# Wireless charging carrier for four drones

**Who and why**
- Survey and research teams fly several small drones outdoors. Today they carry them by hand and plug in every battery.
- They want one remotely driven, four-wheeled cart with an open rack that stores four guarded quadcopters and recharges them wirelessly. The drones are part of the delivery.

**Goals**
- Payload: four drones, about 5 kg in all. One person can take out any drone without tools.
- Flight: at least 10 minutes per drone.
- Recharge all four within 12 hours, from a 20 % reserve, with no plugging in and no exposed contacts.
- Charging gear on each drone: 50 g at most.
- One hour of driving plus one recharge of all four drones from the cart's own supply.
- 24 V system, 300 W drive, at least 5.5 km/h.

**Limits**
- With drones aboard: 1,200 mm long, 850 mm wide, 1,450 mm high, 85 kg.
- Slopes of 10 %. A 40 mm bump under one wheel must leave all four wheels on the ground.
- Gravel and short grass, wet ground, no rain, 0 to 40 °C.

**Safety and interfaces**
- Latching emergency stop to ISO 13850, within a standing person's reach.
- Stray fields within public exposure limits.
- Works with the customer's 920 MHz remote control.

**Volume, cost and maker**
- 10 a year.
- Build cost: EUR 15,000, drones included.
- Made by a small sheet-metal and machine shop. There is no money for moulds or dies, the tumbling drum takes parts up to 300 mm, and the shop does not cut carbon fibre plate.

---

**What the cart has to survive**

I start with a mass estimate of 80 kg, or 785 N. A 10 % slope on grass, with 5 % rolling resistance, asks 785 × 0.15 = 118 N. The tall rack makes tipping the main danger, so everything heavy goes low. For strength I take three times the static load on the front axle, 3 × 239 N = 717 N, all on one wheel.

**Four drones in 850 mm**

A 240 mm propeller and a 22.2 V, 2.2 Ah pack suit a drone of about 1.3 kg. Each rotor lifts 3.2 N, which takes about 17 W ideally and 35 W at half that efficiency. With 80 % of 49 Wh, that gives roughly 15 minutes. With its guard, such a drone is 550 mm square.

Two by two, the drones would need 1,100 mm of width, so I stack them at a pitch of 170 mm. The lower three slide out to the left, and the top one lifts off.

The rack is 660 mm square, of 20 mm aluminium T-slot profile with bolted corner brackets. A welded steel rack would need a jig. At ten a year, sawn profile needs no tooling, and a bent bar can be replaced. Two 40 mm profiles under the ends carry the rack on the chassis.

Guides leave 3 mm on each side of a lower drone. A 12 mm ramp in the bay's mouth holds it in. Tipping the drone 1.6° lifts its outer edge 545 × sin 1.6° = 15 mm, which clears the ramp. The top drone has the same stop and a forked cradle.

**Power across a gap**

The 50 g limit settles the charging method. To bridge 20 mm with some sideways play, a coil must be about 100 mm across. With carbon tubes and aluminium close by, it needs ferrite behind it, and a 100 × 100 × 2.5 mm tile alone weighs 120 g. A 2.45 GHz patch antenna with rectifiers fits on a 244 × 58 × 0.8 mm board of about 21 g. Foam pads set the gap at 20 mm, and the drone's play makes it 23 mm at most.

The price is poor efficiency. The 50 W amplifier draws about 5 A from the main battery, and I estimate 0.8 A into the pack. Four amplifiers would charge faster, but the cost aim rules them out. One amplifier and a four-way coaxial switch serve the bays in turn. Each drone takes 1.76 Ah / 0.8 A = 2.2 h, so four take 8.8 h and 44 Ah. An hour at 300 W from the battery takes 12 Ah more, and the controls 3 Ah. A 60 Ah battery would cover the 59 Ah only while it is new. When due for replacement it still holds the usual 80 %, so it takes at least 59 / 0.8 = 74 Ah. I choose a 25.6 V, 75 Ah lithium iron phosphate battery, which at that age has almost nothing to spare.

A reed switch in each bay must find a magnet on the drone before the transmitter can run. That gate is wired on the control board and does not depend on firmware.

**Wheels that steer, and a tall load that tips**

I consider skid steering first. Dragging the front tyres sideways takes 0.8 × 239 N × 0.591 m = 113 N m about the rear axle. Across a 530 mm track that is 38 N m per rear wheel, against 12.5 N m rated. So the front wheels steer, and a bought scooter transaxle with a differential drives the rear.

- **Drive.** The slope needs 118 N × 0.178 m = 21 N m. The transaxle gives 25 N m rated and 60 N m peak. At 93 rpm on 356 mm tyres the cart does 6.3 km/h.
- **Steering.** If both front wheels refuse to roll, they need 0.8 × 239 N × 0.069 m = 13 N m, or 16 N m facing down a 10 % slope. The servo gives 15 N m rated and 25 N m peak, and its clutch slips at 28 N m. Two push rods at 50 mm radius, 41 mm at full lock, then carry up to 340 N each. A cranked lever and two tie rods pass the motion on to the knuckles.
- **Front beam.** A rigid axle would lift a wheel on a bump. I hang a 32 mm square tube on a centre pin and let it swing 6° each way, which is 464 × sin 6° = 48 mm across the wheels. Two pegs stop it.
- **Knuckles.** With 717 N on one wheel, the kingpin's 15 mm journal sees 717 × 69 / 331 = 149 MPa, and the stub axle less. S355 yields at 345 MPa in 25 mm bar, but fatigue and the sharp step at the journal must still be worked out, and the step needs a radius. Each kingpin's two bearings stand 39 mm apart and carry about 1.3 kN each.

By estimate the centre of mass lies 180 mm ahead of the rear axle and 370 mm high. The front then lifts at 180/370 = 0.49 g. Drive ramps of 0.15 g are safe, but a parking brake of 4 N m would not be. It would give 4 N m × 32 = 128 N m at the axle, about 0.9 g, and the cart would rear up if it fell in during reversing. A lost setting must not turn the brake into a danger, so the transaxle has a 1 N m brake: 32 N m / 0.178 m = 180 N, or 0.23 g, keeps the front down at any speed and still holds the slope's 79 N. The cart then takes longer to stop, which has to be tested.

If the motor brakes at its peak of 60 N m at the same moment, the two reach 92 N m, or 0.66 g, and the front lifts. Two anti-tip wheels, 264 mm behind the axle and 45 mm off the ground, catch the cart at about 10°, yet stay clear where a 10 % ramp begins. I estimate that about 100 J would throw the cart over them on a slope. Half speed in reverse carries ½ × 80 × 0.87² = 30 J. Full speed would carry 121 J, so the reverse limit must stay set. It is only a setting, and needs a hard-wired backup before release.

**The frame under it**

The chassis is welded from 30 × 30 × 2 mm S235 tube. Ahead of it the nose narrows to two 25 mm tubes, so that the front wheels can turn. With 717 N on one wheel and the beam on its stop, the nearer nose tube carries 717 × 302 / 140 = 1,550 N, 141 mm ahead. As a free cantilever with a 2 mm wall it would see 1,550 × 141 / 770 = 284 MPa, over the yield of 235 MPa. The nose tubes therefore have a 4 mm wall, which brings this down to 1,550 × 141 / 1,206 = 181 MPa and adds 0.3 kg. The channel welded across both tubes shares the load, but this needs a test. The thicker wall does not relieve the cross member's 2 mm wall, to which the tubes are welded, so that joint must be checked too. Where bolts pass through the square tubes, short welded-in tubes carry the clamp force.

The battery is 275 mm high. Frame, plugs and rack leave it room only below, so its tray hangs 60 mm off the ground. The ridge between two 10 % ramps comes up 0.1 × 591 / 2 = 30 mm between the axles, which leaves 30 mm. A 40 mm bump leaves 20 mm, less what the tyres give.

A welded frame is never quite true. The rack's shoes therefore have slots that allow 3 mm each way, and two lugs fix its place at the front. Bearing seats are finished after welding.

**How the shop makes it**

Profiles and tubes are sawn. Sheet parts are laser-cut, folded where needed, and mostly tumbled. The deck, guides and battery tray are too long for the drum, so their edges are chamfered on the router or mill. The battery clamp, 310 mm long, is deburred by hand. Hubs, pins and spacers are turned. Bay stops, cradle and small drone fittings are printed in PA12, since a mould makes no sense for these numbers. The drones use bought carbon tubes, milled 6061 guard corners, and centre plates routed from phenolic laminate, because the shop does not cut carbon plate.

Bought parts include the transaxle, servo, wheels, bearings, battery, amplifier, converter, coaxial switch and a sealed die-cast box for the controls.

**Wiring, assembly and service**

Four coaxial cables climb outside the rack to the antennas. The stop button's lead and the reed switches' lead run in profile slots, and clips under the rack keep them off the rear tyres. The remote link at 920 MHz stays out of the charger's band.

The frame is welded and coated first. Steering and beam follow, then the rack's base and posts, the transaxle and wheels, the control box and the battery. The fitted deck is lowered in from above before the shelves close the way, and antennas and drones come last. For service, the control box slides out to the rear after four plugs and four bolts. The battery drops out with its tray on two bolts. On its tray it stands 293 mm high over the terminals, and the frame's underside is at 223 mm, so the cart must first be set on blocks more than 70 mm high.

**Check against the brief**

- Length: met, 1,019 mm straight and about 1,050 mm at full lock, of 1,200 mm.
- Width: met, about 745 mm over the cables, of 850 mm.
- Height: met, 1,307 mm to the top drone's aerial, of 1,450 mm.
- Mass: about 80 kg estimated, 78 kg of parts and the rest cables and inner tubes, to be weighed.
- Payload: met, each bay is sized for 15 N, 60 N in all, against 51 N of drones. One 620 mm bar with 15 N at mid-span sees 15 × 620 / 4 / 708 = 3 MPa.
- Removal without tools: met, 1.3 kg is tipped over a 12 mm ramp or lifted off.
- Flight time: about 15 minutes estimated, to be tested.
- Recharge in 12 h: 8.8 h at an assumed 0.8 A, to be tested. Antennas and rectifiers are only calculated and need tuning. No plugs or contacts: met, power crosses a 20 mm gap.
- Charging gear: about 30 g estimated, to be weighed.
- Driving plus recharge: 59 of 75 Ah, or of 60 Ah when the battery is due for replacement, to be tested, also at 0 °C, where an old battery may fall short and must then be replaced sooner. The coaxial switch's own small pack is recharged by hand.
- 24 V, 300 W and speed: met, 6.3 km/h against 5.5 km/h.
- Slope: met, 21 of 25 N m.
- 40 mm bump: met, with 48 mm of travel, or 45 mm at full lock. At full lock and full swing the inner tyre clears the frame by an estimated 6 mm, and by less with a tyre at its full nominal size. The bought tyre must be measured, and the lock reduced if it rubs.
- Gravel, grass, wet ground and temperature: to be tested. The deck equipment is open and must stay out of rain.
- Emergency stop: within reach at 965 mm. It cuts drive, steering and transmitter, and the brake falls in. The button latches. For ISO 13850 the stop circuit must still be shown to reach performance level c, then tested.
- Stray fields: not shown. If the 30 W that miss the pack radiated evenly, they would exceed the public 10 W/m² within √(30 / (4 × π × 10)) = 0.5 m. Leakage must be worked out and the bays screened to suit, then tested before anyone stands beside an active bay.
- 920 MHz remote: a 920 MHz receiver is fitted. The customer must say which protocol the remote uses, range to be tested.
- Cost: not costed, so EUR 15,000 is not shown until parts and labour are priced. The single amplifier, the scooter transaxle and the absence of moulds serve it.

The firmware is still to be written. It must halve the speed at full lock, where full speed would pull 0.37 g sideways.

design.py (build123d, millimetres) builds the pieces and their assembly, and ends with product, the parts list, where each made piece names the folder of its shop programs. Its other words: bodies: what moves as one, the first standing still; joins: how the copies of a body hold; joints: a tree, each at 0 in the pose drawn; stops: copies that meet at the end of a range; loops: pins that close a linkage; couples: gears, screws, belts and cables; rolls: how it runs on the floor; cables: drawn only; order: each copy with the way it comes from, and how far; show: about six seconds of the product at work; along: threaded on before the wire is fixed; carries: the load of its use; yearly: how many are made in a year; spec: the ratings, loads, sizes and flows of such a product; drives: what moves each axis; tools: tool points with their payload; unit: two parts of one bought reducer or screw. Part 1 of 4:

FILE: design.py
"""Drone carrier: a steered four-wheel rover with a T-slot rack that stores and charges four guarded quadcopters."""

import math

from build123d import *


# ---------------------------------------------------------------- rack (+x is forward, the antennas are at -y)
PROFILE = 20  # 20 series T-slot, 6 mm slot, M5 nuts
SLOT_MOUTH, SLOT_LIP, SLOT_WIDTH, SLOT_WALL, SLOT_DEPTH, CORE_HOLE, PROFILE_EDGE = 6.2, 1.8, 11.6, 3.4, 6.1, 4.2, 1
RACK, RACK_Z, POST_LENGTH = 660, 370, 900
RAIL_LENGTH = RACK - 2 * PROFILE
RACK_EDGE = (RACK - PROFILE) / 2
RACK_TOP = RACK_Z + POST_LENGTH + PROFILE
SHELF_PITCH = 170
SHELVES = [610 + k * SHELF_PITCH for k in range(4)]
BAR_X, TOP_BAR_X = 268, 137  # a drone has 3 mm on each side between the guides, and its round corners lead it in
DECK_BAR_Y = 105
UPRIGHT_X, UPRIGHT_Y, UPRIGHT_LENGTH = 63, PROFILE - RACK_EDGE, POST_LENGTH + PROFILE
UPRIGHT_HOLES = [RACK_Z + PROFILE / 2, SHELVES[1] - PROFILE / 2, SHELVES[3] - PROFILE / 2, RACK_TOP - PROFILE / 2]
BEARER, BEARER_LENGTH, BEARER_X = 40, 380, 330
BEARER_BOLTS, BEARER_WASHER = (-182, -20, 20, 182), (15, 5.3, 5)  # the thick washers bridge the slot
BRACKET, BRACKET_FOOT, BRACKET_HOLE, BRACKET_GUSSET = 28, 4.5, 18, 23
BRACKET_TAB, TAB_FROM = (4, 5.9, 1.5), 5  # each foot has a tab that lies in the slot
CAP, PLUG_GRIP = 3, 0.08  # the bought plugs' crush ribs are drawn as a plain press fit
CLEAR = {2: 2.4, 3: 3.4, 4: 4.5, 5: 5.5, 6: 6.6, 8: 9}
GUIDE_HEIGHT, GUIDE_RISE, GUIDE_T, GUIDE_END = 30, 8, 3, 20
GUIDE_LONG, GUIDE_SHORT = 610, 500
STOP_X, STOP_RISE, STOP_PLAY, STOP_W = 50, 12, 3, 20  # a ramp in each bay's mouth, behind which the guard drops
CRADLE_RISE, CRADLE_NOTCH, CRADLE_FLARE, CRADLE_W = 16, 9, 7, 10  # a fork for the top drone's rear tube
EARS, EAR_HOLES = 50, 36
STATION_Z, STATION_SIZE, STATION_HOLES = 965, (40, 70, 42), 88  # the emergency stop, on the rear left post
DECK, DECK_T, DECK_CORNER, DECK_NOTCH = 656, 2, 278, (26, 42)
DECK_R, EDGE_BREAK = 2, 0.3  # the deck's outer corners, and the chamfer on deck, guides, battery tray and open profile ends
DECK_Z = RACK_Z + PROFILE + DECK_T

# ---------------------------------------------------------------- charger
PLATE_T, PLATE_HEIGHT, PLATE_Z, PAD_HEIGHT, PAD_T = 3, 66, 54, 108, 15
FEED_RISE, SMA_HOLES, SMA_THREAD, SMA_PITCH = 12, 8.6, 6.35, 0.706  # SMA four-hole flange, 1/4-36 UNS
ANTENNA_SIZE, ANTENNA_HOLES, BOARD_T = (100, 62), (88, 50), 1.6
ANTENNA_SPACER, ANTENNA_T = 2.5, 0.8  # the spacers set the air under the patch
CHARGE_GAP = 20
REED_AT, REED_SIZE, REED_HOLES, REED_TAB = (78, 5), (6.5, 28, 6.5), 18, (16, 32)  # it senses the drone at its antenna
MAGNET, MAGNET_X = (12, 5), 85
BOOT_FROM, BOOT_TO = 12, 28
RECTENNA_SIZE, RECTENNA_T, RECTENNA_Z, CLIP_X, CLIP_DROP = (244, 58), 0.8, 69, 108, 11
RECTENNA_PLUG = (-113, 14)
SHEET, SHEET_R = 1.5, 1.5
CLINCH_HOLE = 5.4
HOOD_AT, HOOD_SIZE, HOOD_FOOT, HOOD_HOLES = (-175, -75), (130, 160, 125), 18, (150, 120)
SINK_SIZE, SINK_Y, SINK_PINS, SINK_HOLES = (108, 64, 30), 40, (13, 8), (90, 44)
FAN, FAN_DEPTH, FAN_HOLES, FAN_Y, FAN_RISE, FAN_MOUTH = 120, 25, 105, -175, 65, 104  # 120 mm fan, holes 105 apart
FAN_FOOT, FAN_FOOT_HOLES = 18, 80
CONVERTER_AT, CONVERTER_SIZE, CONVERTER_HOLES = (-15, 172), (215, 115, 50), (150, 50)
SWITCH_AT, SWITCH_RISE, SWITCH_BODY, SWITCH_HOLES, SWITCH_PORTS = (77, -62), 40, (42, 42, 70), 33, 11.5
SWITCH_FOOT, SWITCH_FOOT_HOLES, SWITCH_MOUTH = 26, 24, 34
PACK_AT, PACK_SIZE, PACK_CASE, PACK_STRAP_X, STRAP_T = (168, 170), (122, 48, 32), (136, 64, 42), -20, 1.2
DECK_GROMMET = (-30, 60)
GROMMET_HOLE = 28

# ---------------------------------------------------------------- drones (z from the shelf)
GUARD, GUARD_R, GUARD_W, GUARD_T, GUARD_RISE = 271, 134, 8, 6, 100
GUARD_STRAIGHT = GUARD - GUARD_R
ARC_END, SPIGOT_D, SPIGOT_LENGTH = 5, 3.9, 8
POCKET_W, POCKET_DEPTH, POCKET_SPAN, POCKET_STARTS = 4, 3, 17, (4, 24, 49, 69)
TUBE_D, STRUT_D, ARM_D = 6, 5, 12
STRUT_HOLE, ROOT_BORE = STRUT_D + 0.1, ARM_D + 0.1  # room for the epoxy
GUARD_CORNER = GUARD_STRAIGHT * math.sqrt(2) + GUARD_R
DRONE_Y = UPRIGHT_Y + PROFILE / 2 + PLATE_T + PAD_T + TUBE_D / 2 + GUARD
RECTENNA_INSET = ANTENNA_SPACER + ANTENNA_T + CHARGE_GAP - PAD_T - TUBE_D / 2
ARM_FROM, ARM_TO, ROTOR_R, ROTOR_HOLES = 52, 316, 191, 19
ROOT_R, ROOT_BLOCK, ROOT_HOLES, ROOT_TAP = 66, (24, 22, 14), 18, 7
SADDLE, SADDLE_FLOOR = (28, 12, 5.5), 2.5
CENTRE_PLATE, CENTRE_CORNER, CENTRE_T = 132, 78, 1.5
DRONE_PACK, DRONE_STRAP_Y, DRONE_STRAP_W = (46, 107, 35), 40, 12
PACK_BUTTON = (10, 2)  # it switches the pack's output, and faces the bay's mouth
PROPELLER_R, PROPELLER_HUB, PROPELLER_NUT, STATOR_H, BELL_H = 120, 8, 7.5, 6, 20
TIES_AT, TIE_LEADS, BANDS_AT = (115, 150), 7, (14, 34, 56, 76)  # cable ties along an arm, and degrees along an arc at which tape is wound
CHARGE_TIE, LED_TIE = 135, 300  # ties that keep the charging lead and the LED leads out of the propellers

# ---------------------------------------------------------------- frame
FRAME_Z, BOX, BOX_WALL, RAIL_Y = 238, 30, 2, 140
FRAME_FRONT, FRAME_BACK, CROSS_X = 245, -392, (230, 135, -128, -372)
FRAME_TOP = FRAME_Z + BOX / 2
NOSE_D, NOSE_WALL, NOSE_Y, NOSE_END, NOSE_POST_D = 25, 4, 70, 416, 22
SHOE, SHOE_HOLES, LUG = (40, 60, 4), (20, 46), (20, 26, 3)
SHOE_TRAVEL, SHOE_WASHER = 6, (10, 5.3, 1)  # slots along x take up the welded frame's tolerance
SHOE_Z = RACK_Z - BEARER - SHOE[2]
LUG_Y = 50
TIP_X, TIP_LEAN, TIP_LENGTH, TIP_END = -370, 35, 172, 22  # struts that hold two anti-tip wheels 45 mm off the ground
TIP_WHEEL, TIP_SLEEVE = (75, 24), (12, 8.2, 26)
BATTERY, BATTERY_X, TRAY_Z = (150, 229, 275), 37.5, 60  # 25.6 V 75 Ah
TRAY_T, TRAY_LIP, CLAMP_W = 2, 20, 30
DRAIN_D, DRAIN_HOLES = 20, (BATTERY[0] / 2, 120)  # in the tray's floor
FOAM, FOAM_LEG = 7, 20  # 10 mm foam, drawn squeezed, takes up the battery's tolerance
CLIP_SIZE, CLIP_Y, RECEIVER_X = (16, 12, 9), -20, -20
STOP_CLIPS, REED_CLIP = [(-170, DECK_BAR_Y, 180), (-RACK_EDGE, 235, 90)], (-64, -DECK_BAR_Y, -90)  # x, y and heading of clips that keep leads off the rear tyres
CRUSH_D, WELD_CHAMFER = 13, 1.2  # tubes that carry the bolts' clamp force through the frame
BOX_AT, BOX_SIZE, BOX_BOLTS = (CROSS_X[2] + CROSS_X[3]) / 2, (270, 190, 60), (CROSS_X[2] - CROSS_X[3], 214)  # a sealed enclosure
BOX_SKIN, BOX_CORNER, BOX_LUG, COVER_T, GASKET = 3, 11, (24, 24, 4), 4, (2, 1.5)
TABLE_AT, TABLE_SIZE, TABLE_HOLES, TABLE_Z = (9, 0), (200, 176), (184, 164), 9  # the mounting plate on the enclosure's bosses
CONTROLLER_AT, CONTROLLER_SIZE, CONTROLLER_HOLES = (22, 44), (140, 78, 38), 120
CONTACTOR_AT, CONTACTOR_SIZE, CONTACTOR_HOLES = (-70, 48), (40, 50, 36), 26
RELAY_AT, RELAY_SIZE, RELAY_HOLES = (-75, 0), (32, 30, 30), 20
CONTROL_AT, CONTROL_SIZE, CONTROL_HOLES, STANDOFF = (18, -44), (150, 80), (140, 70), 8
PANEL_Y, PANEL_Z, PANEL_D = (28, 62), 32, 22  # key switch and charge socket in the rear wall
BREAKER_Y, BREAKER_D, MAIN_BREAKER, BRANCH_BREAKER = (-68, -45, -23, -1), 12, (19, 40, 36), (14, 29, 36)  # they are worked from outside
SOCKET_Y, PLUG_FROM, PLUG_TO = (-60, -20, 20, 60), 4.5, 46  # battery, servo and receiver, rack, motor, in the front wall

# ---------------------------------------------------------------- front axle and steering
AXLE_X, KINGPIN_Y, WHEEL_OFFSET = 386, 163, 69
FRONT_R, FRONT_RIM_R, FRONT_SEAT_R, FRONT_RIM_W, FRONT_HUB_W = 127, 62, 51, 72, 44  # 3.00-4
BEAM, BEAM_Z, BEAM_SWING = 32, 172, 6
BOSS_D, BOSS_LENGTH, HEAD_D, PRESS = 38, 44, 36, 0.02
STEERING_RACE, KINGPIN_RACE = (15, 24, 5, 26, 1.1), (15, 32, 9, 35, 2)  # F6802 and F6002: bore, outside, width, flange and its thickness
HEAD_SEAT, BOSS_SEAT = STEERING_RACE[1] - PRESS / 2, KINGPIN_RACE[1] - PRESS / 2  # flange and nut hold the bearings in place
HEAD_FLANGE, BOSS_FLANGE = STEERING_RACE[4], KINGPIN_RACE[4]
HEAD_SUNK, BOSS_SUNK = STEERING_RACE[2] - HEAD_FLANGE, KINGPIN_RACE[2] - BOSS_FLANGE
JOURNAL, WHEEL_JOURNAL = 14.99, 11.98
END_FLOAT = 0.2  # each spacer is this much longer than its housing, so that the nut does not clamp through the balls
BUSH_PRESS, SQUARE_PLAY = 0.04, 0.05
SLEEVE_D, SLEEVE_LENGTH, BUSH_D, BUSH_FLANGE, PIVOT_D = 24, 36, 19, 2, 15
PIN_D, PIN_HOLE, PIN_KEY = 10, 10.2, 4
CHANNEL_T, CHANNEL_GAP, CHANNEL_LENGTH = 3, 40.8, 170
CHANNEL_TOP = FRAME_Z - NOSE_D / 2
PEG_D, PEG_Y = 14, NOSE_Y  # they strike under the nose tubes
PEG_LENGTH = round((CHANNEL_TOP - CHANNEL_T - BEAM_Z - (PEG_Y + PEG_D / 2) * math.sin(math.radians(BEAM_SWING))) / math.cos(math.radians(BEAM_SWING)) - BEAM / 2, 1)
HEAD_LENGTH, HEAD_HOLE, STUB_D, STUB_Z, STUB_REACH = 73, 28, 28, 276, 54
HEAD_TOP = CHANNEL_TOP + HEAD_LENGTH + END_FLOAT
STEER, LOCK = -8, 35
ARM_BACK, ARM_IN, ARM_Z, ARM_T, LEVER_PINS = 72, 8, 139, 5, 14
TIE_BALL, PUSH_BALL = 16, 10
TIE_Z = ARM_Z + ARM_T + TIE_BALL / 2
TIE_SPAN = KINGPIN_Y - ARM_IN - LEVER_PINS
LEVER_Z, LEVER_T, LEVER_W, LEVER_R, LEVER_DROP_X = 202, 5, 32, 10, 42
FRONT_WINDOW, REAR_WINDOW = (30, 11), (76, 15)
HORN_Z, HORN_T, HORN_R, HORN_WASHER = 304, 4, 50, (38, 2)
COLLAR_D, HORN_SQUARE, LEVER_SQUARE = 20, 14, 11
LARGE_WASHER = (24, 8.4, 2)  # ISO 7093
SERVO_X, SERVO_BODY, SERVO_HOLES, SERVO_SHIFT = 185, (55, 110, 105), (40, 124), 25
SERVO_PLATE, SERVO_PLATE_T, SERVO_FLANGE = (114, 170), 5, 5
ROD_END = {8: (22, 9, 15.9, 36, 12.5, 17), 5: (16, 6, 11.1, 27, 9, 12)}  # ISO 12240-4: head, width, ball, length, shank, thread
ROD_ENTRY, ROD_THREAD, ROD_EDGE = {8: 12, 5: 9}, {8: 22, 5: 15}, 0.8

# ---------------------------------------------------------------- rear axle
REAR_X, REAR_Y, REAR_R, REAR_RIM_R, REAR_SEAT_R, REAR_RIM_W = -205, 265, 178, 88, 76, 110  # 145/70-6
REAR_W = 145
HUB_FROM, HUB_LENGTH, HUB_D, HUB_FLANGE, HUB_PCD, RIM_DISC = 212, 58, 40, (86, 8), 66, 4
HUB_WASHER = (35, 13, 5)  # DIN 6340
VALVE_AT, VALVE_D, VALVE_LENGTH = (0, -48), 8, 30
HALF_SHAFT, KEY, KEY_FROM = 20, (6, 6, 36), 222  # DIN 6885 key
GEAR_DROP, COUNTER_R, MOTOR_R, CASE_W, PAD_HOLES = 10, 70, 123, 70, 64
RATIO_1, RATIO_2 = 5.6, 5.7

SUB = Mode.SUBTRACT
LOW = (Align.CENTER, Align.CENTER, Align.MIN)
X, Y, Z = Vector(1, 0, 0), Vector(0, 1, 0), Vector(0, 0, 1)


# ================================================================ shared features
def corners(a, b, at=(0, 0)):
    """Four points on a rectangle a by b."""
    return [(at[0] + i * a / 2, at[1] + j * b / 2) for i in (-1, 1) for j in (-1, 1)]


def pair(a, at=(0, 0)):
    """Two points a apart along x."""
    return [(at[0] + i * a / 2, at[1]) for i in (-1, 1)]


def polar(r, angle):
    return r * math.cos(math.radians(angle)), r * math.sin(math.radians(angle))


def peg(d, z0, z1, at=((0, 0),), plane=Plane.XY, mode=Mode.ADD):
    """Round bosses or holes on the part being built, from z0 to z1 of the plane."""
    with Locations(*[plane.location * Pos(x, y, min(z0, z1)) for x, y in at]):
        Cylinder(d / 2, abs(z1 - z0), align=LOW, mode=mode)


def hole(d, z0, z1, at=((0, 0),), plane=Plane.XY):
    peg(d, z0, z1, at, plane, SUB)


def block(a, b, z0, z1, at=((0, 0),), plane=Plane.XY, mode=Mode.ADD):
    """Rectangular pads or windows on the part being built."""
    with Locations(*[plane.location * Pos(x, y, min(z0, z1)) for x, y in at]):
        Box(a, b, abs(z1 - z0), align=LOW, mode=mode)


def outline(points, plane=Plane.XY):
    """A sketch through points (x, y) or (x, y, corner radius)."""
    with BuildSketch(plane) as sketch:
        with BuildLine():
            Polyline(*[p[:2] for p in points], close=True)
        make_face()
        for p in (p for p in points if len(p) == 3 and p[2]):
            fillet(sketch.vertices().sort_by_distance((*p[:2], 0))[0], p[2])
    return sketch.sketch


def rounded(a, b, r, z=0):
    with BuildSketch(Plane.XY.offset(z)) as sketch:
        RectangleRounded(a, b, r)
    return sketch.sketch


def hexagon(flats, z=0):
    with BuildSketch(Plane.XY.offset(z)) as sketch:
        RegularPolygon(flats / 2, 6, major_radius=False)
    return sketch.sketch


def square_end(side, z0, z1):
    """What is milled off a shaft's end to fit a broached square of that side."""
    with BuildPart() as waste:
        peg(2 * side, z0, z1)
        block(side - SQUARE_PLAY, side - SQUARE_PLAY, z0, z1, mode=SUB)
    return waste.part


def belt(circles, plane=Plane.XY):
    """The convex outline round circles (x, y, r), given counter-clockwise."""
    spans = []
    for (x0, y0, r0), (x1, y1, r1) in zip(circles, circles[1:] + circles[:1]):
        angle = math.atan2(y1 - y0, x1 - x0) - math.acos((r0 - r1) / math.hypot(x1 - x0, y1 - y0))
        spans.append([(x + r * math.cos(angle), y + r * math.sin(angle)) for x, y, r in ((x0, y0, r0), (x1, y1, r1))])
    with BuildSketch(plane) as sketch:
        with BuildLine():
            for span, following in zip(spans, spans[1:] + spans[:1]):
                TangentArc(span[1], following[0], tangent=Line(*span) % 1)
        make_face()
    return sketch.sketch


def folded(points, t, r, plane):
    """The section of a sheet of thickness t along its mid-line, with right-angle bends of inner radius r."""
    path = [Vector(p) for p in points]
    ways = [(b - a).normalized() for a, b in zip(path, path[1:])]
    sides = []
    for side in (1, -1):
        left = [Z.cross(w) * (side * t / 2) for w in ways]
        bends = [(*tuple(p + a + b)[:2], r if u.cross(v).Z * side > 0 else r + t) for p, a, b, u, v in zip(path[1:], left, left[1:], ways, ways[1:])]
        sides.append([tuple(path[0] + left[0])[:2], *bends, tuple(path[-1] + left[-1])[:2]])
    return outline(sides[0] + sides[1][::-1], plane)


def stepped(steps, edge=0.5):
    """Outline (r, z) of a shaft with steps (diameter, from, to), each outer edge chamfered."""
    points = []
    for k, (d, z0, z1) in enumerate(steps):
        r = d / 2
        points += [(r - edge, z0), (r, z0 + edge)] if k == 0 or steps[k - 1][0] < d else [(r, z0)]
        points += [(r, z1 - edge), (r - edge, z1)] if k == len(steps) - 1 or steps[k + 1][0] < d else [(r, z1)]
    return points


def half_section(steps, bore=0, edge=0.5):
    """The sketch that is revolved for a shaft or sleeve."""
    z0, z1, r, e = steps[0][1], steps[-1][2], bore / 2, edge * bool(bore)
    inside = [(r + e, z1), (r, z1 - e), (r, z0 + e), (r + e, z0)] if bore else [(0, z1), (0, z0)]
    return outline(stepped(steps, edge) + inside, Plane.XZ)


def tube(d, bore, length):
    with BuildPart() as part:
        peg(d, 0, length)
        if bore:
            hole(bore, 0, length)
    return part.part


def turned(steps, bore=0, edge=0.5):
    with BuildPart() as part:
        revolve(half_section(steps, bore, edge), Axis.Z)
    return part.part


def box_section(size, wall):
    with BuildSketch() as sketch:
        RectangleRounded(size, size, 1.5 * wall)
        RectangleRounded(size - 2 * wall, size - 2 * wall, wall / 2, mode=SUB)
    return sketch.sketch


# ================================================================ rack
def profile_outline(size):
    """Outline (x, y, radius) of a 20 series profile, with a slot every 20 mm on each face."""
    h, m, w = size / 2, SLOT_MOUTH / 2, SLOT_WIDTH / 2
    flank = [(m, 0), (m, SLOT_LIP), (w, SLOT_LIP), (w, SLOT_WALL), (w + SLOT_WALL - SLOT_DEPTH, SLOT_DEPTH)]
    slot = [(-u, depth) for u, depth in flank] + flank[::-1]
    face = [(h - depth, c + u, 0) for c in profile_cores(size) for u, depth in slot] + [(h, h, PROFILE_EDGE)]
    return [(*p, r) for k in range(4) for x, y, r in face for p in [((x, y), (-y, x), (-x, -y), (y, -x))[k]]]


def profile_cores(size):
    return [(PROFILE - size) / 2 + k * PROFILE for k in range(size // PROFILE)]


def bearer_void():
    """The cross-shaped hollow between the bearer's four cores."""
    arm = [(12.2, -6), (15.8, -2.4), (18, -2.4), (18, 2.4), (15.8, 2.4), (12.2, 6), (6, 6)]
    return [((x, y), (-y, x), (-x, -y), (y, -x))[k] for k in range(4) for x, y in arm]


def t_slot(length, size=PROFILE):
    with BuildPart() as part:
        extrude(outline(profile_outline(size)), length / 2, both=True)
        hole(CORE_HOLE, -length / 2, length / 2, [(a, b) for a in profile_cores(size) for b in profile_cores(size)])
        if size == BEARER:
            extrude(outline(bearer_void()), length / 2, both=True, mode=SUB)
    return part.part


def make_post():
    return t_slot(POST_LENGTH)


def make_rail():
    return t_slot(RAIL_LENGTH)


def make_top_rail():
    return t_slot(RACK)


UPRIGHT_STATIONS = [z - RACK_Z - UPRIGHT_LENGTH / 2 for z in UPRIGHT_HOLES]


def make_upright():
    with BuildPart() as part:
        add(t_slot(UPRIGHT_LENGTH))
        hole(CLEAR[5], -PROFILE, PROFILE, [(0, z) for z in UPRIGHT_STATIONS], Plane.XZ)
    return part.part


def make_bearer():
    with BuildPart() as part:
        add(t_slot(BEARER_LENGTH, BEARER))
        hole(CLEAR[5], -BEARER, BEARER, [(-PROFILE / 2, z) for z in BEARER_BOLTS], Plane.XZ)
    return part.part


def end_cap(size):
    with BuildPart() as part:
        extrude(rounded(size, size, PROFILE_EDGE), CAP)
        chamfer(part.edges().group_by(Axis.Z)[-1], 0.6)
        if size == PROFILE:
            peg(CORE_HOLE + PLUG_GRIP, -6, 0)
        else:
            for a, b in ((35, 4.8 + PLUG_GRIP), (4.8 + PLUG_GRIP, 35)):
                block(a, b, -5, 0)
    return part.part


def make_corner_bracket():
    length, width, height = BRACKET_TAB
    with BuildPart() as part:
        half = [(BRACKET, 0), (BRACKET, BRACKET_FOOT), (BRACKET_GUSSET + 2, BRACKET_FOOT), (BRACKET_GUSSET, BRACKET_FOOT + 4)]
        extrude(outline([(0, 0), *half, *[(y, x) for x, y in half[::-1]]]), PROFILE / 2, both=True)
        block(BRACKET, BRACKET, -7.5, 7.5, [(BRACKET / 2 + BRACKET_FOOT,) * 2], mode=SUB)
        hole(CLEAR[5], -BRACKET_FOOT, 0, [(BRACKET_HOLE, 0)], Plane.XZ)
        hole(CLEAR[5], 0, BRACKET_FOOT, [(BRACKET_HOLE, 0)], Plane.YZ)
        block(length, width, 0, height, [(TAB_FROM, 0)], Plane.XZ)
        block(length, width, -height, 0, [(TAB_FROM, 0)], Plane.YZ)
    return part.part


def make_slot_nut():
    """z = 0 is the profile's face, and x runs along the slot. A sprung ball presses on the slot's floor, so the nut stays where it is put."""
    ball = 2
    with BuildPart() as part:
        block(13, 9.4, -4.3, -SLOT_LIP, [(1.5, 0)])
        block(13, 5.9, -SLOT_LIP, -0.3, [(1.5, 0)])
        hole(5, -5, 0)
        with Locations((5.3, 0, ball - SLOT_DEPTH)):
            Sphere(ball, rotation=(90, 0, 0))
    return part.part


def guide(length):
    with BuildPart() as part:
        extrude(outline([(-length / 2, 0, 1), (length / 2, 0, 1), (length / 2, GUIDE_HEIGHT, 1), (-length / 2, GUIDE_HEIGHT, 1)]), GUIDE_T)
        hole(CLEAR[5], 0, GUIDE_T, [(x, GUIDE_HEIGHT - GUIDE_RISE - PROFILE / 2) for x in guide_holes(length)])
    return part.part


def guide_holes(length):
    return GUIDE_END - length / 2, 0, length / 2 - GUIDE_END


def make_long_guide():
    return guide(GUIDE_LONG)


def make_short_guide():
    return guide(GUIDE_SHORT)


def eared(side, width):
    """A block that stands out toward -y from a rail's side, where two ears take its screws. z = 0 is the shelf."""
    with BuildPart() as part:
        extrude(outline(side, Plane.YZ), width / 2, both=True)
        block(EARS, BRACKET_FOOT, -PROFILE, 0, [(0, -BRACKET_FOOT / 2)])
        hole(CLEAR[5], 0, BRACKET_FOOT, pair(EAR_HOLES, (0, -PROFILE / 2)), Plane.XZ)
    return part.part


def make_bay_stop():
    """The guard rides up the ramp as the drone is pushed in, and has to be lifted over the upright face to come out."""
    face = DRONE_Y + GUARD + TUBE_D / 2 + STOP_PLAY - RAIL_LENGTH / 2
    return eared([(0, -PROFILE), (0, 0), (face + 5, STOP_RISE, 3), (face, STOP_RISE, 3), (face, -4, 3), (-BRACKET_FOOT, -PROFILE)], STOP_W)


def make_cradle():
    middle, half = TOP_BAR_X + PROFILE / 2 - GUARD, CRADLE_NOTCH / 2
    horn = [(half + CRADLE_FLARE + 3, CRADLE_RISE, 1), (half + CRADLE_FLARE, CRADLE_RISE, 1), (half, CRADLE_RISE / 2, 2), (half, -1, 2)]
    fork = [(middle + y, z, r) for y, z, r in horn + [(-y, z, r) for y, z, r in horn[::-1]]]
    return eared([(0, -PROFILE), (0, 0), (middle + 20, 0, 4), *fork, (fork[-1][0], -10, 4), (-BRACKET_FOOT, -PROFILE)], CRADLE_W)


STATION_GLAND = (12, 26)


def make_stop_station():
    a, b, h = STATION_SIZE
    with BuildPart() as part:
        add(case(a, b, h))
        extrude(rounded(PROFILE, STATION_HOLES + 14, 3), BRACKET_FOOT)
        peg(12, b / 2, b / 2 + 12, [STATION_GLAND], Plane.XZ)
        block(a - 6, b - 6, 3, h - 3, mode=SUB)
        hole(PANEL_D, h - 3, h)
        hole(CLEAR[5], 0, BRACKET_FOOT, [(0, s * STATION_HOLES / 2) for s in (-1, 1)])
    return part.part


HOOD_NUTS = corners(*HOOD_HOLES, HOOD_AT)
FAN_NUTS = pair(FAN_FOOT_HOLES, (HOOD_AT[0], FAN_Y + FAN_FOOT - 7))
SWITCH_NUTS = pair(SWITCH_FOOT_HOLES, (SWITCH_AT[0], SWITCH_AT[1] - SWITCH_FOOT + 9))
DECK_NUTS = HOOD_NUTS + FAN_NUTS + SWITCH_NUTS


def make_deck():
    with BuildPart() as part:
        block(DECK, DECK, 0, DECK_T)
        block(DECK - 2 * DECK_CORNER, DECK - 2 * DECK_CORNER, 0, DECK_T, corners(DECK, DECK), mode=SUB)
        block(*DECK_NOTCH, 0, DECK_T, pair(2 * UPRIGHT_X, (0, (DECK_NOTCH[1] - DECK) / 2)), mode=SUB)
        fillet([e for e in part.edges().filter_by(Axis.Z) if math.isclose(max(abs(e.center().X), abs(e.center().Y)), DECK / 2)], DECK_R)
        hole(CLINCH_HOLE, 0, DECK_T, DECK_NUTS)
        hole(CLEAR[4], 0, DECK_T, corners(*CONVERTER_HOLES, CONVERTER_AT))
        hole(GROMMET_HOLE, 0, DECK_T, [DECK_GROMMET])
        block(27, 3, 0, DECK_T, [(PACK_AT[0] + PACK_STRAP_X, PACK_AT[1] + s * (PACK_CASE[1] / 2 + 1.5)) for s in (-1, 1)], mode=SUB)
    return part.part


# ================================================================ charger
PLATE_SCREWS = [(-UPRIGHT_X, 0), (UPRIGHT_X, 0)]
SMA_SCREWS = corners(SMA_HOLES, SMA_HOLES, (0, FEED_RISE))
REED_SCREWS = [(REED_AT[0], REED_AT[1] + s * REED_HOLES / 2) for s in (-1, 1)]


def make_ground_plate():
    with BuildPart() as part:
        block(2 * UPRIGHT_X, PLATE_HEIGHT, 0, PLATE_T)
        block(PROFILE, PAD_HEIGHT, 0, PLATE_T, PLATE_SCREWS)  # ears under the foam pads
        block(*REED_TAB, 0, PLATE_T, [(UPRIGHT_X + (PROFILE + REED_TAB[0]) / 2, REED_AT[1])])
        hole(CLEAR[5], 0, PLATE_T, PLATE_SCREWS)
        hole(4.2, 0, PLATE_T, [(0, FEED_RISE)])
        hole(2, 0, PLATE_T, SMA_SCREWS)
        hole(3, 0, PLATE_T, corners(*ANTENNA_HOLES) + REED_SCREWS)
    return part.part


def make_reed_switch():
    a, b, h = REED_SIZE
    reach = MAGNET_X - REED_AT[0]
    with BuildPart() as part:
        block(8, b, 0, 3)
        block(a, b, 0, h, [(reach, 0)])
        hole(3.2, 0, 3, [(0, s * REED_HOLES / 2) for s in (-1, 1)])
    return part.part


def make_foam_pad():
    with BuildPart() as part:
        block(PROFILE, PAD_HEIGHT, 0, PAD_T)
        hole(11, 0, PAD_T)
    return part.part


def make_antenna_board():
    with BuildPart() as part:
        block(*ANTENNA_SIZE, 0, ANTENNA_T)
        hole(3.2, 0, ANTENNA_T, corners(*ANTENNA_HOLES))
        hole(1.5, 0, ANTENNA_T, [(0, FEED_RISE)])
    return part.part


def make_sma_jack():
    with BuildPart() as part:
        extrude(rounded(12.7, 12.7, 1), 1.6)
        peg(SMA_THREAD, 0, 9.5)
        peg(4.1, -PLATE_T - ANTENNA_SPACER + 0.2, 0)
        peg(1.3, -PLATE_T - ANTENNA_SPACER - ANTENNA_T - 0.5, 0)
        hole(CLEAR[2], 0, 1.6, corners(SMA_HOLES, SMA_HOLES))
    return part.part


def make_sma_plug():
    """z = 0 is the tip of the jack."""
    with BuildPart() as part:
        extrude(hexagon(8, -4.5), 8)
        peg(6, 3.5, 7)
        peg(7.6, 7, 18)
        hole(SMA_THREAD, -4.5, 0)
    return part.part


def make_plug_boot():
    """Heat-shrink tube over the plug's ferrule and the cable."""
    with BuildPart() as part:
        revolve(half_section([(9.6, BOOT_FROM, 21), (8.8, 21, BOOT_TO)], 7.1, 0.3), Axis.Z)
        hole(7.6, BOOT_FROM, 18)
    return part.part


def make_transmitter_hood():
    (w, length, h), m = HOOD_SIZE, SHEET / 2
    with BuildPart() as part:
        half = [(w / 2 - m, h - m), (w / 2 - m, m), (w / 2 + HOOD_FOOT, m)]
        extrude(folded([(-x, z) for x, z in half[::-1]] + half, SHEET, SHEET_R, Plane.XZ), length / 2, both=True)
        hole(CLEAR[4], 0, SHEET, corners(*HOOD_HOLES))
        hole(CLEAR[4], h - SHEET, h, corners(*SINK_HOLES, (0, SINK_Y)))
    return part.part


def make_heat_sink():
    (a, b, h), (nx, ny) = SINK_SIZE, SINK_PINS
    with BuildPart() as part:
        block(a, b, 0, h)
        block(4, b, 8, h, [((k - (nx - 2) / 2) * (a + 4) / nx, 0) for k in range(nx - 1)], mode=SUB)
        block(a, 4, 8, h, [(0, (k - (ny - 2) / 2) * (b + 4) / ny) for k in range(ny - 1)], mode=SUB)
        hole(4, 0, 7.5, corners(*SINK_HOLES))
    return part.part


def make_amplifier():
    """It hangs under the hood's top, with its fins in the fan's stream."""
    with BuildPart() as part:
        block(104, 120, -18, 0, [(0, -28)])
        block(2, 120, -70, -18, [(8 * k, -28) for k in range(-4, 5)])
        peg(SMA_THREAD, -41.5, -32, [(0, -9)], Plane.XZ)
        block(16, 6, -14, -4, [(-30, 35)])
        hole(CLEAR[4], -18, 0, corners(*SINK_HOLES))
    return part.part


def angle_bracket(width, height, foot):
    """An upright sheet whose outer face is y = 0, with its foot toward +y."""
    return extrude(folded([(SHEET / 2, height), (SHEET / 2, SHEET / 2), (foot, SHEET / 2)], SHEET, SHEET_R, Plane.YZ), width / 2, both=True)


def make_fan_bracket():
    with BuildPart() as part:
        angle_bracket(FAN, FAN_RISE + FAN / 2, FAN_FOOT)
        hole(FAN_MOUTH, -SHEET, 0, [(0, FAN_RISE)], Plane.XZ)
        hole(CLINCH_HOLE, -SHEET, 0, corners(FAN_HOLES, FAN_HOLES, (0, FAN_RISE)), Plane.XZ)
        hole(CLEAR[4], 0, SHEET, [(x - HOOD_AT[0], y - FAN_Y) for x, y in FAN_NUTS])
    return part.part


def make_fan():
    with BuildPart() as part:
        extrude(rounded(FAN, FAN, 6), FAN_DEPTH)
        hole(FAN - 5, 0, FAN_DEPTH)
        hole(CLEAR[4], 0, FAN_DEPTH, corners(FAN_HOLES, FAN_HOLES))
        peg(42, 0, FAN_DEPTH - 2)
        block(FAN - 2, 5, 0, 3)
        block(5, FAN - 2, 0, 3)
        with Locations(*[Rot(0, 0, k * 360 / 7) * Pos(36, 0, 13) * Rot(32, 0, 0) for k in range(7)]):
            Box(38, 24, 1.5)
    return part.part


def make_fan_guard():
    wire = 1.6
    with BuildPart() as part:
        with BuildSketch():
            for r in range(54, 10, -8):
                Circle(r + wire / 2)
                Circle(r - wire / 2, mode=SUB)
            for angle in (45, 135):
                Rectangle(FAN_HOLES * math.sqrt(2), 2 * wire, angle)
            with Locations(*corners(FAN_HOLES, FAN_HOLES)):
                Circle(4.5)
                Circle(CLEAR[4] / 2, mode=SUB)
        extrude(amount=wire)
    return part.part


def make_converter():
    a, b, h = CONVERTER_SIZE
    with BuildPart() as part:
        extrude(rounded(a, b, 2), h)
        with BuildSketch(Plane.XY.offset(h)):
            with Locations((32 - a / 2, 25)):
                for k in range(-3, 4):
                    with Locations((0, 6.5 * k)):
                        SlotOverall(2 * math.sqrt(23**2 - (6.5 * k) ** 2), 3.5)
        extrude(amount=-4, mode=SUB)
        block(12, 70, 6, 22, [(-a / 2 - 6, -10)])
        hole(4, 0, 8, corners(*CONVERTER_HOLES))
    return part.part


def make_switch_bracket():
    with BuildPart() as part:
        angle_bracket(SWITCH_BODY[0] + 2, SWITCH_RISE + SWITCH_BODY[1] / 2 + 1, SWITCH_FOOT)
        hole(SWITCH_MOUTH, -SHEET, 0, [(0, SWITCH_RISE)], Plane.XZ)
        hole(CLEAR[3], -SHEET, 0, corners(SWITCH_HOLES, SWITCH_HOLES, (0, SWITCH_RISE)), Plane.XZ)
        hole(CLEAR[4], 0, SHEET, [(x - SWITCH_AT[0], SWITCH_AT[1] - y) for x, y in SWITCH_NUTS])
    return part.part


PORTS = [polar(SWITCH_PORTS, 90 * k) for k in range(4)] + [(0, 0)]


def make_coaxial_switch():
    with BuildPart() as part:
        extrude(rounded(*SWITCH_BODY[:2], 3), -SWITCH_BODY[2])
        peg(SMA_THREAD, 0, 9.5, PORTS)
        hole(3, -7, 0, corners(SWITCH_HOLES, SWITCH_HOLES))
    return part.part


def pack(size):
    with BuildPart() as part:
        block(*size[:2], 0, size[2])
        fillet(part.edges().filter_by(Axis.X if size[0] > size[1] else Axis.Y), 3)
    return part.part


def make_pack_case():
    a, b, h = PACK_CASE
    with BuildPart() as part:
        extrude(rounded(a, b, 7), h)
        fillet(part.edges().group_by(Axis.Z)[-1], 3)
        extrude(rounded(a - 4, b - 4, 5), h - 2, mode=SUB)
        block(6, 14, 0, 20, [(-a / 2, 0)], mode=SUB)
    return part.part


def strap(a, b, width):
    """A hook-and-loop strap drawn tight round a by b."""
    with BuildPart() as part:
        block(a + 2 * STRAP_T, b + 2 * STRAP_T, -width / 2, width / 2)
        fillet(part.edges().filter_by(Axis.Z), STRAP_T)
        block(a, b, -width / 2, width / 2, mode=SUB)
    return part.part


def grommet(panel):
    with BuildPart() as part:
        revolve(half_section([(GROMMET_HOLE + 4, -2, 0), (GROMMET_HOLE, 0, panel), (GROMMET_HOLE + 4, panel, panel + 2)], GROMMET_HOLE - 5), Axis.Z)
    return part.part


# ================================================================ drones
ARC_HOLES = [polar(GUARD_R, angle) for angle in (0, 45, 90)]


def arc_plan(spigot=0):
    """A guard arc seen from above, each end longer by spigot."""
    with BuildSketch() as sketch:
        Circle(GUARD_R + GUARD_W / 2)
        Circle(GUARD_R - GUARD_W / 2, mode=SUB)
        Rectangle(GUARD, GUARD, align=Align.MIN, mode=Mode.INTERSECT)
        end = ARC_END + spigot
        with Locations(Pos(GUARD_R, -end / 2), Pos(-end / 2, GUARD_R) * Rot(0, 0, 90)):
            Rectangle(GUARD_W, end)
    return sketch.sketch


def arc_pockets():
    with BuildSketch(Plane.XY.offset(GUARD_T)) as sketch:
        for start in POCKET_STARTS:
            SlotArc(Edge.make_circle(GUARD_R, start_angle=start, end_angle=start + POCKET_SPAN), POCKET_W)
    return sketch.sketch


def make_guard_arc():
    with BuildPart() as part:
        extrude(arc_plan(), GUARD_T)
        extrude(arc_pockets(), -POCKET_DEPTH, dir=Z, mode=SUB)
        hole(STRUT_HOLE, 0, GUARD_T, ARC_HOLES)
        peg(SPIGOT_D, ARC_END, ARC_END + SPIGOT_LENGTH, [(GUARD_R, GUARD_T / 2)], Plane.XZ)
        peg(SPIGOT_D, -ARC_END - SPIGOT_LENGTH, -ARC_END, [(GUARD_R, GUARD_T / 2)], Plane.YZ)
    return part.part


def make_drone_arm():
    with BuildPart() as part:
        peg(ARM_D, ARM_FROM, ARM_TO, plane=Plane.YZ)
        hole(ARM_D - 2, ARM_FROM, ARM_TO, plane=Plane.YZ)
        hole(3.2, -ARM_D, ARM_D, pair(ROTOR_HOLES, (ROTOR_R, 0)))
    return part.part


def make_arm_tip():
    """x = 0 is the end of the arm; the tab lies under the guard's top arc."""
    reach = GUARD_CORNER - ARM_TO
    with BuildPart() as part:
        peg(ARM_D - 2.2, -12, 0, plane=Plane.YZ)
        peg(ARM_D, 0, 6, plane=Plane.YZ)
        block(reach - 3, 9, -4, 0, [((reach + 3) / 2, 0)])
        peg(9, -4, 0, [(reach, 0)])
        hole(STRUT_D + 0.2, -4, 0, [(reach, 0)])
    return part.part


def make_root_block():
    a, b, length = ROOT_BLOCK
    with BuildPart() as part:
        block(a, b, -length / 2, length / 2)
        hole(ROOT_BORE, -length / 2, length / 2)
        hole(2.5, -b / 2, b / 2, pair(ROOT_HOLES), Plane.XZ)
        for side in (-1, 1):
            hole(3, side * b / 2, side * (b / 2 - ROOT_TAP), pair(ROOT_HOLES), Plane.XZ)
    return part.part


def make_saddle():
    a, b, h = SADDLE
    with BuildPart() as part:
        extrude(rounded(a, b, 2), h)
        hole(ARM_D, -a / 2, a / 2, [(0, SADDLE_FLOOR + ARM_D / 2)], Plane.YZ)
        hole(3.2, 0, h, pair(ROTOR_HOLES))
    return part.part


ROOT_SCREWS = [tuple(Vector(ROOT_R, s * ROOT_HOLES / 2).rotate(Axis.Z, 45 + 90 * k))[:2] for k in range(4) for s in (-1, 1)]
STRAP_SLOTS = corners(DRONE_PACK[0] + 3, 2 * DRONE_STRAP_Y)
PLATE_HOLES = ROOT_SCREWS + corners(60, 30) + pair(40) + pair(90)


def centre_plate_plan():
    h, cut = CENTRE_PLATE / 2, CENTRE_CORNER * math.sqrt(2) - CENTRE_PLATE / 2
    octagon = [(h, -cut), (h, cut), (cut, h), (-cut, h), (-h, cut), (-h, -cut), (-cut, -h), (cut, -h)]
    with BuildSketch() as sketch:
        add(outline([(*p, 4) for p in octagon]))
        with Locations(*STRAP_SLOTS):
            SlotOverall(DRONE_STRAP_W + 4, 3, 90, mode=SUB)
        with Locations((0, -20), (0, 20)):
            SlotOverall(32, 3, mode=SUB)
        Circle(6, mode=SUB)
        with Locations((0, -48)):
            SlotOverall(26, 10, mode=SUB)
    return sketch.sketch


def make_centre_plate():
    with BuildPart() as part:
        extrude(centre_plate_plan(), CENTRE_T)
        hole(3.2, 0, CENTRE_T, PLATE_HOLES)
    return part.part


def make_rotor_stator():
    """z = 0 is the mounting face; the shaft points to +z."""
    with BuildPart() as part:
        revolve(half_section([(28, 0, STATOR_H), (22, STATOR_H, STATOR_H + 14)], 4.1), Axis.Z)
        hole(3, 0, 4.5, pair(ROTOR_HOLES))
    return part.part


def make_rotor_bell():
    top = STATOR_H + BELL_H
    with BuildPart() as part:
        revolve(half_section([(28, STATOR_H + 0.5, top - 2), (16, top - 2, top), (5, top, top + PROPELLER_HUB + PROPELLER_NUT)]), Axis.Z)
        hole(22.6, STATOR_H, STATOR_H + 14.1)
        peg(4, 1, top - 4)
    return part.part


BLADE = [(4, 10, 3, 14), (20, 20, 2.4, 24), (42, 28, 2, 19), (70, 23, 1.6, 13), (100, 15, 1.2, 9), (PROPELLER_R, 7, 0.8, 8)]  # radius, chord, thickness, pitch angle


def blade_section(r, chord, t, pitch):
    with BuildSketch(Plane((r, 0, PROPELLER_HUB / 2), Y.rotate(Axis.X, pitch), X)) as sketch:
        with BuildLine():
            for s in (-1, 1):
                ThreePointArc((s * chord / 2, 0), (0, s * t / 2), (-s * chord / 2, 0))
        make_face()
    return sketch.sketch.face()


def propeller(hand):
    with BuildPart() as part:
        blade = loft([blade_section(r, chord, t, hand * pitch) for r, chord, t, pitch in BLADE], mode=Mode.PRIVATE)
        peg(14, 0, PROPELLER_HUB)
        add([blade, blade.rotate(Axis.Z, 180)])
        hole(5.1, 0, PROPELLER_HUB)
    return part.part


def make_cable_tie():
    """It holds a motor's three leads, which lie toward +x, on the arm."""
    with BuildPart() as part:
        extrude(belt([(0, 0, ARM_D / 2 + 0.8), (TIE_LEADS, 0, 3.5)]), 1.25, both=True)
        block(4, 4, -2, 2, [(-ARM_D / 2 - 2.3, 0)])
        extrude(belt([(0, 0, ARM_D / 2), (TIE_LEADS, 0, 2.7)]), 1.25, both=True, mode=SUB)
    return part.part


def make_tape_band():
    with BuildPart() as part:
        block(GUARD_W + 0.9, GUARD_T + 0.8, -4, 4)
        block(GUARD_W + 0.1, GUARD_T, -4, 4, mode=SUB)
    return part.part


def make_drone_battery():
    (_, length, height), (d, proud) = DRONE_PACK, PACK_BUTTON
    with BuildPart() as part:
        add(pack(DRONE_PACK))
        peg(d, -length / 2 - proud, -length / 2, [(0, height / 2)], Plane.XZ)
    return part.part


def make_balance_plug():
    with BuildPart() as part:
        block(20, 5.7, 0, 8)
        block(1.2, 1, 0, 5, [(2.5 * k, -2.35) for k in range(-3, 4)], mode=SUB)
    return part.part


def make_rectenna_clip():
    """The tube runs along z; +y is inboard and +x is down."""
    with BuildPart() as part:
        side = [(-5.5, -5.5, 2), (5.5, -5.5, 2), (5.5, -1.5), (CLIP_DROP + 5, -1.5), (CLIP_DROP + 5, RECTENNA_INSET), (-5.5, RECTENNA_INSET, 2)]
        extrude(outline(side), 4.5, both=True)
        hole(TUBE_D + 0.2, -5, 5)
        hole(1.7, -RECTENNA_INSET, RECTENNA_INSET, [(CLIP_DROP, 0)], Plane.XZ)
    return part.part


RECTENNA_HOLES = pair(2 * CLIP_X, (0, GUARD_RISE + GUARD_T / 2 - CLIP_DROP - RECTENNA_Z))


def make_rectenna_board():
    with BuildPart() as part:
        block(*RECTENNA_SIZE, 0, RECTENNA_T)
        hole(2.7, 0, RECTENNA_T, RECTENNA_HOLES + [(x, -y) for x, y in RECTENNA_HOLES])
    return part.part


def case(a, b, h, edge=2):
    """The housing of a small bought unit."""
    with BuildPart() as part:
        extrude(rounded(a, b, edge + 2), h)
        fillet(part.edges().group_by(Axis.Z)[-1], edge)
    return part.part


def make_flight_controller():
    with BuildPart() as part:
        add(case(50, 81, 16))
        block(13, 5, 12, 16, [(x, y) for x in (-15, 0, 15) for y in (-26, -15, 15, 26)], mode=SUB)
    return part.part


def make_telemetry_radio():
    with BuildPart() as part:
        add(case(44, 24, 11))
        peg(8, -70, -22, [(0, 7)], Plane.YZ)
        with Locations((-70, 0, 2.5)):
            Cone(4.5, 3.2, 72, align=LOW)
    return part.part


def make_gps_mount():
    """It reaches out over the centre plate's edge, toward -y."""
    with BuildPart() as part:
        block(26, 80, 0, 3, [(0, -32)])
        peg(6, 3, 14, corners(18, 22, (0, -56)))
        block(34, 36, 14, 16, [(0, -56)])
    return part.part


# ================================================================ frame
def box_tube(length, holes=()):
    """Square tube along z, with holes for crush tubes along y, countersunk for a flush weld."""
    with BuildPart() as part:
        extrude(box_section(BOX, BOX_WALL), length / 2, both=True)
        for z in holes:
            with Locations(*[Plane((0, s * BOX / 2, z), X, s * Y).location for s in (-1, 1)]):
                CounterSinkHole(CRUSH_D / 2, CRUSH_D / 2 + WELD_CHAMFER, BOX / 2, 90)
    return part.part


SIDE_LENGTH, SIDE_MIDDLE, CROSS_LENGTH = FRAME_FRONT - FRAME_BACK, (FRAME_FRONT + FRAME_BACK) / 2, 2 * RAIL_Y - BOX
SIDE_HOLES = [x - SIDE_MIDDLE for x in (REAR_X - PAD_HOLES / 2, REAR_X + PAD_HOLES / 2, BATTERY_X)]
CROSS_HOLES = [s * BOX_BOLTS[1] / 2 for s in (-1, 1)]
REAR_POST_LENGTH, NOSE_LENGTH = SHOE_Z - FRAME_TOP, NOSE_END - FRAME_FRONT


def make_side_member():
    return box_tube(SIDE_LENGTH, SIDE_HOLES)


def make_front_cross_member():
    return box_tube(CROSS_LENGTH)


def make_rear_cross_member():
    return box_tube(CROSS_LENGTH, CROSS_HOLES)


def make_rear_post():
    return box_tube(REAR_POST_LENGTH)


def make_anti_tip_strut():
    """z = 0 is the wheel's axis; the mitred top lies under the side member."""
    length = TIP_END + TIP_LENGTH + BOX
    middle = length / 2 - TIP_END
    with BuildPart() as part:
        with Locations((0, 0, middle)):
            add(box_tube(length, [-middle]))
        split(bisect_by=Plane((0, 0, TIP_LENGTH), z_dir=Z.rotate(Axis.Y, -TIP_LEAN)), keep=Keep.BOTTOM)
    return part.part


def make_anti_tip_wheel():
    d, width = TIP_WHEEL
    half = [(TIP_SLEEVE[0] / 2 + 0.05, width / 2), (12, width / 2), (13, 4), (d / 2 - 10, 4), (d / 2 - 9, width / 2), (d / 2, width / 2, 6)]
    with BuildPart() as part:
        revolve(outline(half + [(p[0], -p[1], *p[2:]) for p in half[::-1]], Plane.XZ), Axis.Z)
    return part.part


def make_crush_tube():
    return tube(CRUSH_D, CRUSH_D - 2 * BOX_WALL, BOX)


def make_nose_tube():
    return tube(NOSE_D, NOSE_D - 2 * NOSE_WALL, NOSE_LENGTH)

def coped(d, reach, mate):
    """A tube along x out to reach, coped round a tube of diameter mate on the z axis."""
    with BuildPart() as part:
        peg(d, 0, reach, plane=Plane.YZ)
        hole(d - 2 * BOX_WALL, 0, reach, plane=Plane.YZ)
        hole(mate, -d, d)
    return part.part


def make_nose_post():
    return coped(NOSE_POST_D, SHOE_Z - FRAME_Z, NOSE_D)


def make_head_stub():
    return coped(STUB_D, STUB_REACH, HEAD_D)


def tube_plug(d, wall=BOX_WALL):
    with BuildPart() as part:
        revolve(half_section([(d - 2 * wall + PLUG_GRIP, -10, 0), (d, 0, 3)], edge=1), Axis.Z)
    return part.part


def make_frame_plug():
    inside = BOX - 2 * BOX_WALL + PLUG_GRIP
    with BuildPart() as part:
        extrude(rounded(BOX, BOX, 1.5 * BOX_WALL), CAP)
        extrude(rounded(inside, inside, BOX_WALL), -10)
    return part.part


SHOE_SCREWS = corners(*SHOE_HOLES)


def make_shoe():
    with BuildPart() as part:
        with BuildSketch():
            RectangleRounded(*SHOE[:2], 3)
            with Locations(*SHOE_SCREWS):
                SlotCenterToCenter(SHOE_TRAVEL, CLEAR[5], mode=SUB)
        extrude(amount=SHOE[2])
    return part.part


def make_bearer_lug():
    a, b, t = LUG
    with BuildPart() as part:
        extrude(outline([(-a / 2, 0), (a / 2, 0), (a / 2, b, 4), (-a / 2, b, 4)]), t)
        hole(CLEAR[5], 0, t, [(0, SHOE[2] + PROFILE / 2)])
    return part.part


NOSE_TOP, WINDOW_TOP = CHANNEL_TOP - BEAM_Z, LEVER_Z + LEVER_T + 2 - BEAM_Z


def cheek_outline(top):
    """The outline of the two plates that carry the beam's pivot, about that pivot."""
    half = CHANNEL_LENGTH / 2
    return [(-half, top), (-half, NOSE_TOP - 22, 6), (-24, -16, 10), (24, -16, 10), (half, NOSE_TOP - 22, 6), (half, top)]


def make_nose_bracket():
    """Top and front of the nose channel, whose back is welded in"""
    m, level = (CHANNEL_GAP + CHANNEL_T) / 2, NOSE_TOP - CHANNEL_T / 2
    with BuildPart() as part:
        extrude(folded([(-m - 2 * CHANNEL_T, level), (m, level), (m, -16)], CHANNEL_T, CHANNEL_T, Plane.XZ), CHANNEL_LENGTH / 2, both=True)
        extrude(outline(cheek_outline(NOSE_TOP), Plane.YZ), CHANNEL_GAP, both=True, mode=Mode.INTERSECT)
        hole(HEAD_HOLE, NOSE_TOP - CHANNEL_T, NOSE_TOP)
        block(*FRONT_WINDOW, 0, CHANNEL_GAP, [(0, WINDOW_TOP - FRONT_WINDOW[1] / 2)], Plane.YZ, SUB)
        hole(PIN_HOLE, 0, CHANNEL_GAP, plane=Plane.YZ)
    return part.part


def make_nose_cheek():
    with BuildPart() as part:
        extrude(outline(cheek_outline(NOSE_TOP - CHANNEL_T)), CHANNEL_T)
        block(*REAR_WINDOW, 0, CHANNEL_T, [(0, WINDOW_TOP - REAR_WINDOW[1] / 2)], mode=SUB)  # its ends stop the steering lever
        hole(PIN_HOLE, 0, CHANNEL_T)
    return part.part


HEAD_TUBE, KINGPIN_BOSS, PIVOT_SLEEVE = [(HEAD_D, 0, HEAD_LENGTH)], [(BOSS_D, 0, BOSS_LENGTH)], [(SLEEVE_D - 0.1, 0, SLEEVE_LENGTH)]


def make_head_tube():
    return turned(HEAD_TUBE, HEAD_SEAT)


SERVO_SCREWS = corners(*SERVO_HOLES)


def make_servo_plate():
    with BuildPart() as part:
        extrude(rounded(*SERVO_PLATE, 4), SERVO_PLATE_T)
        extrude(rounded(SERVO_BODY[0] + 1, SERVO_BODY[1] + 1, 4), SERVO_PLATE_T, mode=SUB)
        hole(5, 0, SERVO_PLATE_T, SERVO_SCREWS)
    return part.part


def make_battery_tray():
    """It hangs under the side members on two bolts, and drops out with the battery."""
    m = TRAY_T / 2
    wall, rim, lip = RAIL_Y - BOX / 2 - m, FRAME_TOP - BOX - TRAY_Z - m, BATTERY[0] / 2 + FOAM + m
    with BuildPart() as part:
        half = [(wall, m), (wall, rim), (RAIL_Y + BOX / 2, rim)]
        extrude(folded([(-y, z) for y, z in half[::-1]] + half, TRAY_T, TRAY_T, Plane.YZ), lip - m - TRAY_T, both=True)
        extrude(folded([(-lip, TRAY_LIP), (-lip, m), (lip, m), (lip, TRAY_LIP)], TRAY_T, TRAY_T, Plane.XZ), wall - m - TRAY_T, both=True)
        hole(CLEAR[8], rim - m, rim + m, [(0, -RAIL_Y), (0, RAIL_Y)])
        hole(DRAIN_D, 0, TRAY_T, corners(*DRAIN_HOLES))
    return part.part


CLAMP_RISE = TRAY_Z + TRAY_T + BATTERY[2] + FOAM - FRAME_TOP


def make_battery_pad():
    """It lines the clamp. z = 0 is the battery's top."""
    m, leg = FOAM / 2, (BATTERY[1] + FOAM) / 2
    with BuildPart() as part:
        extrude(folded([(-leg, -FOAM_LEG), (-leg, m), (leg, m), (leg, -FOAM_LEG)], FOAM, 1, Plane.YZ), CLAMP_W / 2, both=True)
    return part.part


def make_tray_pad():
    with BuildPart() as part:
        block(FOAM, 170, 0, 15)
    return part.part


def make_battery_clamp():
    m, leg, top = TRAY_T / 2, BATTERY[1] / 2 + FOAM + TRAY_T / 2, CLAMP_RISE + TRAY_T / 2
    with BuildPart() as part:
        half = [(leg, top), (leg, m), (RAIL_Y + BOX / 2, m)]
        extrude(folded([(-y, z) for y, z in half[::-1]] + half, TRAY_T, TRAY_T, Plane.YZ), CLAMP_W / 2, both=True)
        hole(CLEAR[8], 0, TRAY_T, [(0, -RAIL_Y), (0, RAIL_Y)])
    return part.part


def make_cable_clip():
    """The cables run through it along x."""
    length, width, height = CLIP_SIZE
    with BuildPart() as part:
        block(length, width + 8, 0, 1.5)
        block(length / 2, width + 2, 0, height + 1)
        block(length, width, 1.5, height, mode=SUB)
    return part.part


TERMINALS = [(-52, -92), (-52, -48)]


def make_battery():
    a, b, h = BATTERY
    with BuildPart() as part:
        block(a, b, 0, h)
        fillet(part.edges(), 3)
        block(20, 20, h, h + 16, TERMINALS)  # under rubber boots
    return part.part


BOX_UNITS = [(CONTROLLER_AT, CONTROLLER_HOLES), (CONTACTOR_AT, CONTACTOR_HOLES), (RELAY_AT, RELAY_HOLES)]
UNIT_SCREWS = [p for at, span in BOX_UNITS for p in pair(span, at)]
COVER_SCREWS, TABLE_SCREWS = corners(BOX_SIZE[0] - 12, BOX_SIZE[1] - 12), corners(*TABLE_HOLES, TABLE_AT)


def box_room(inset):
    """The enclosure's plan, inset from its outside and from the four corner posts."""
    a, b, _ = BOX_SIZE
    with BuildSketch() as sketch:
        Rectangle(a - 2 * inset, b - 2 * inset)
        with Locations(*corners(a, b)):
            RectangleRounded(2 * (BOX_CORNER + inset), 2 * (BOX_CORNER + inset), 3 + inset, mode=SUB)
    return sketch.sketch


def make_control_box():
    a, b, h = BOX_SIZE
    with BuildPart() as part:
        extrude(rounded(a, b, 5), h)
        extrude(Pos(0, 0, BOX_SKIN) * box_room(BOX_SKIN), h, mode=SUB)
        block(*BOX_LUG[:2], 0, BOX_LUG[2], corners(*BOX_BOLTS))
        peg(10, 0, TABLE_Z, TABLE_SCREWS)
        peg(17, b / 2, b / 2 + 6, [(0, PANEL_Z)], Plane.XZ)  # membrane vent
        hole(CLEAR[8], 0, BOX_LUG[2], corners(*BOX_BOLTS))
        hole(4, TABLE_Z - 7.5, TABLE_Z, TABLE_SCREWS)
        hole(4, h - 12, h, COVER_SCREWS)
        hole(PANEL_D + 0.3, -a, 0, [(y, PANEL_Z) for y in PANEL_Y], Plane.YZ)
        hole(BREAKER_D + 0.3, -a, 0, [(y, PANEL_Z) for y in BREAKER_Y], Plane.YZ)
        hole(PANEL_D + 0.3, 0, a, [(y, PANEL_Z) for y in SOCKET_Y], Plane.YZ)
    return part.part


def make_cover_gasket():
    """A 2 mm cord, drawn squeezed into the cover's groove."""
    with BuildPart() as part:
        extrude(box_room((BOX_SKIN - GASKET[0]) / 2), GASKET[1])
        extrude(box_room((BOX_SKIN + GASKET[0]) / 2), GASKET[1], mode=SUB)
    return part.part
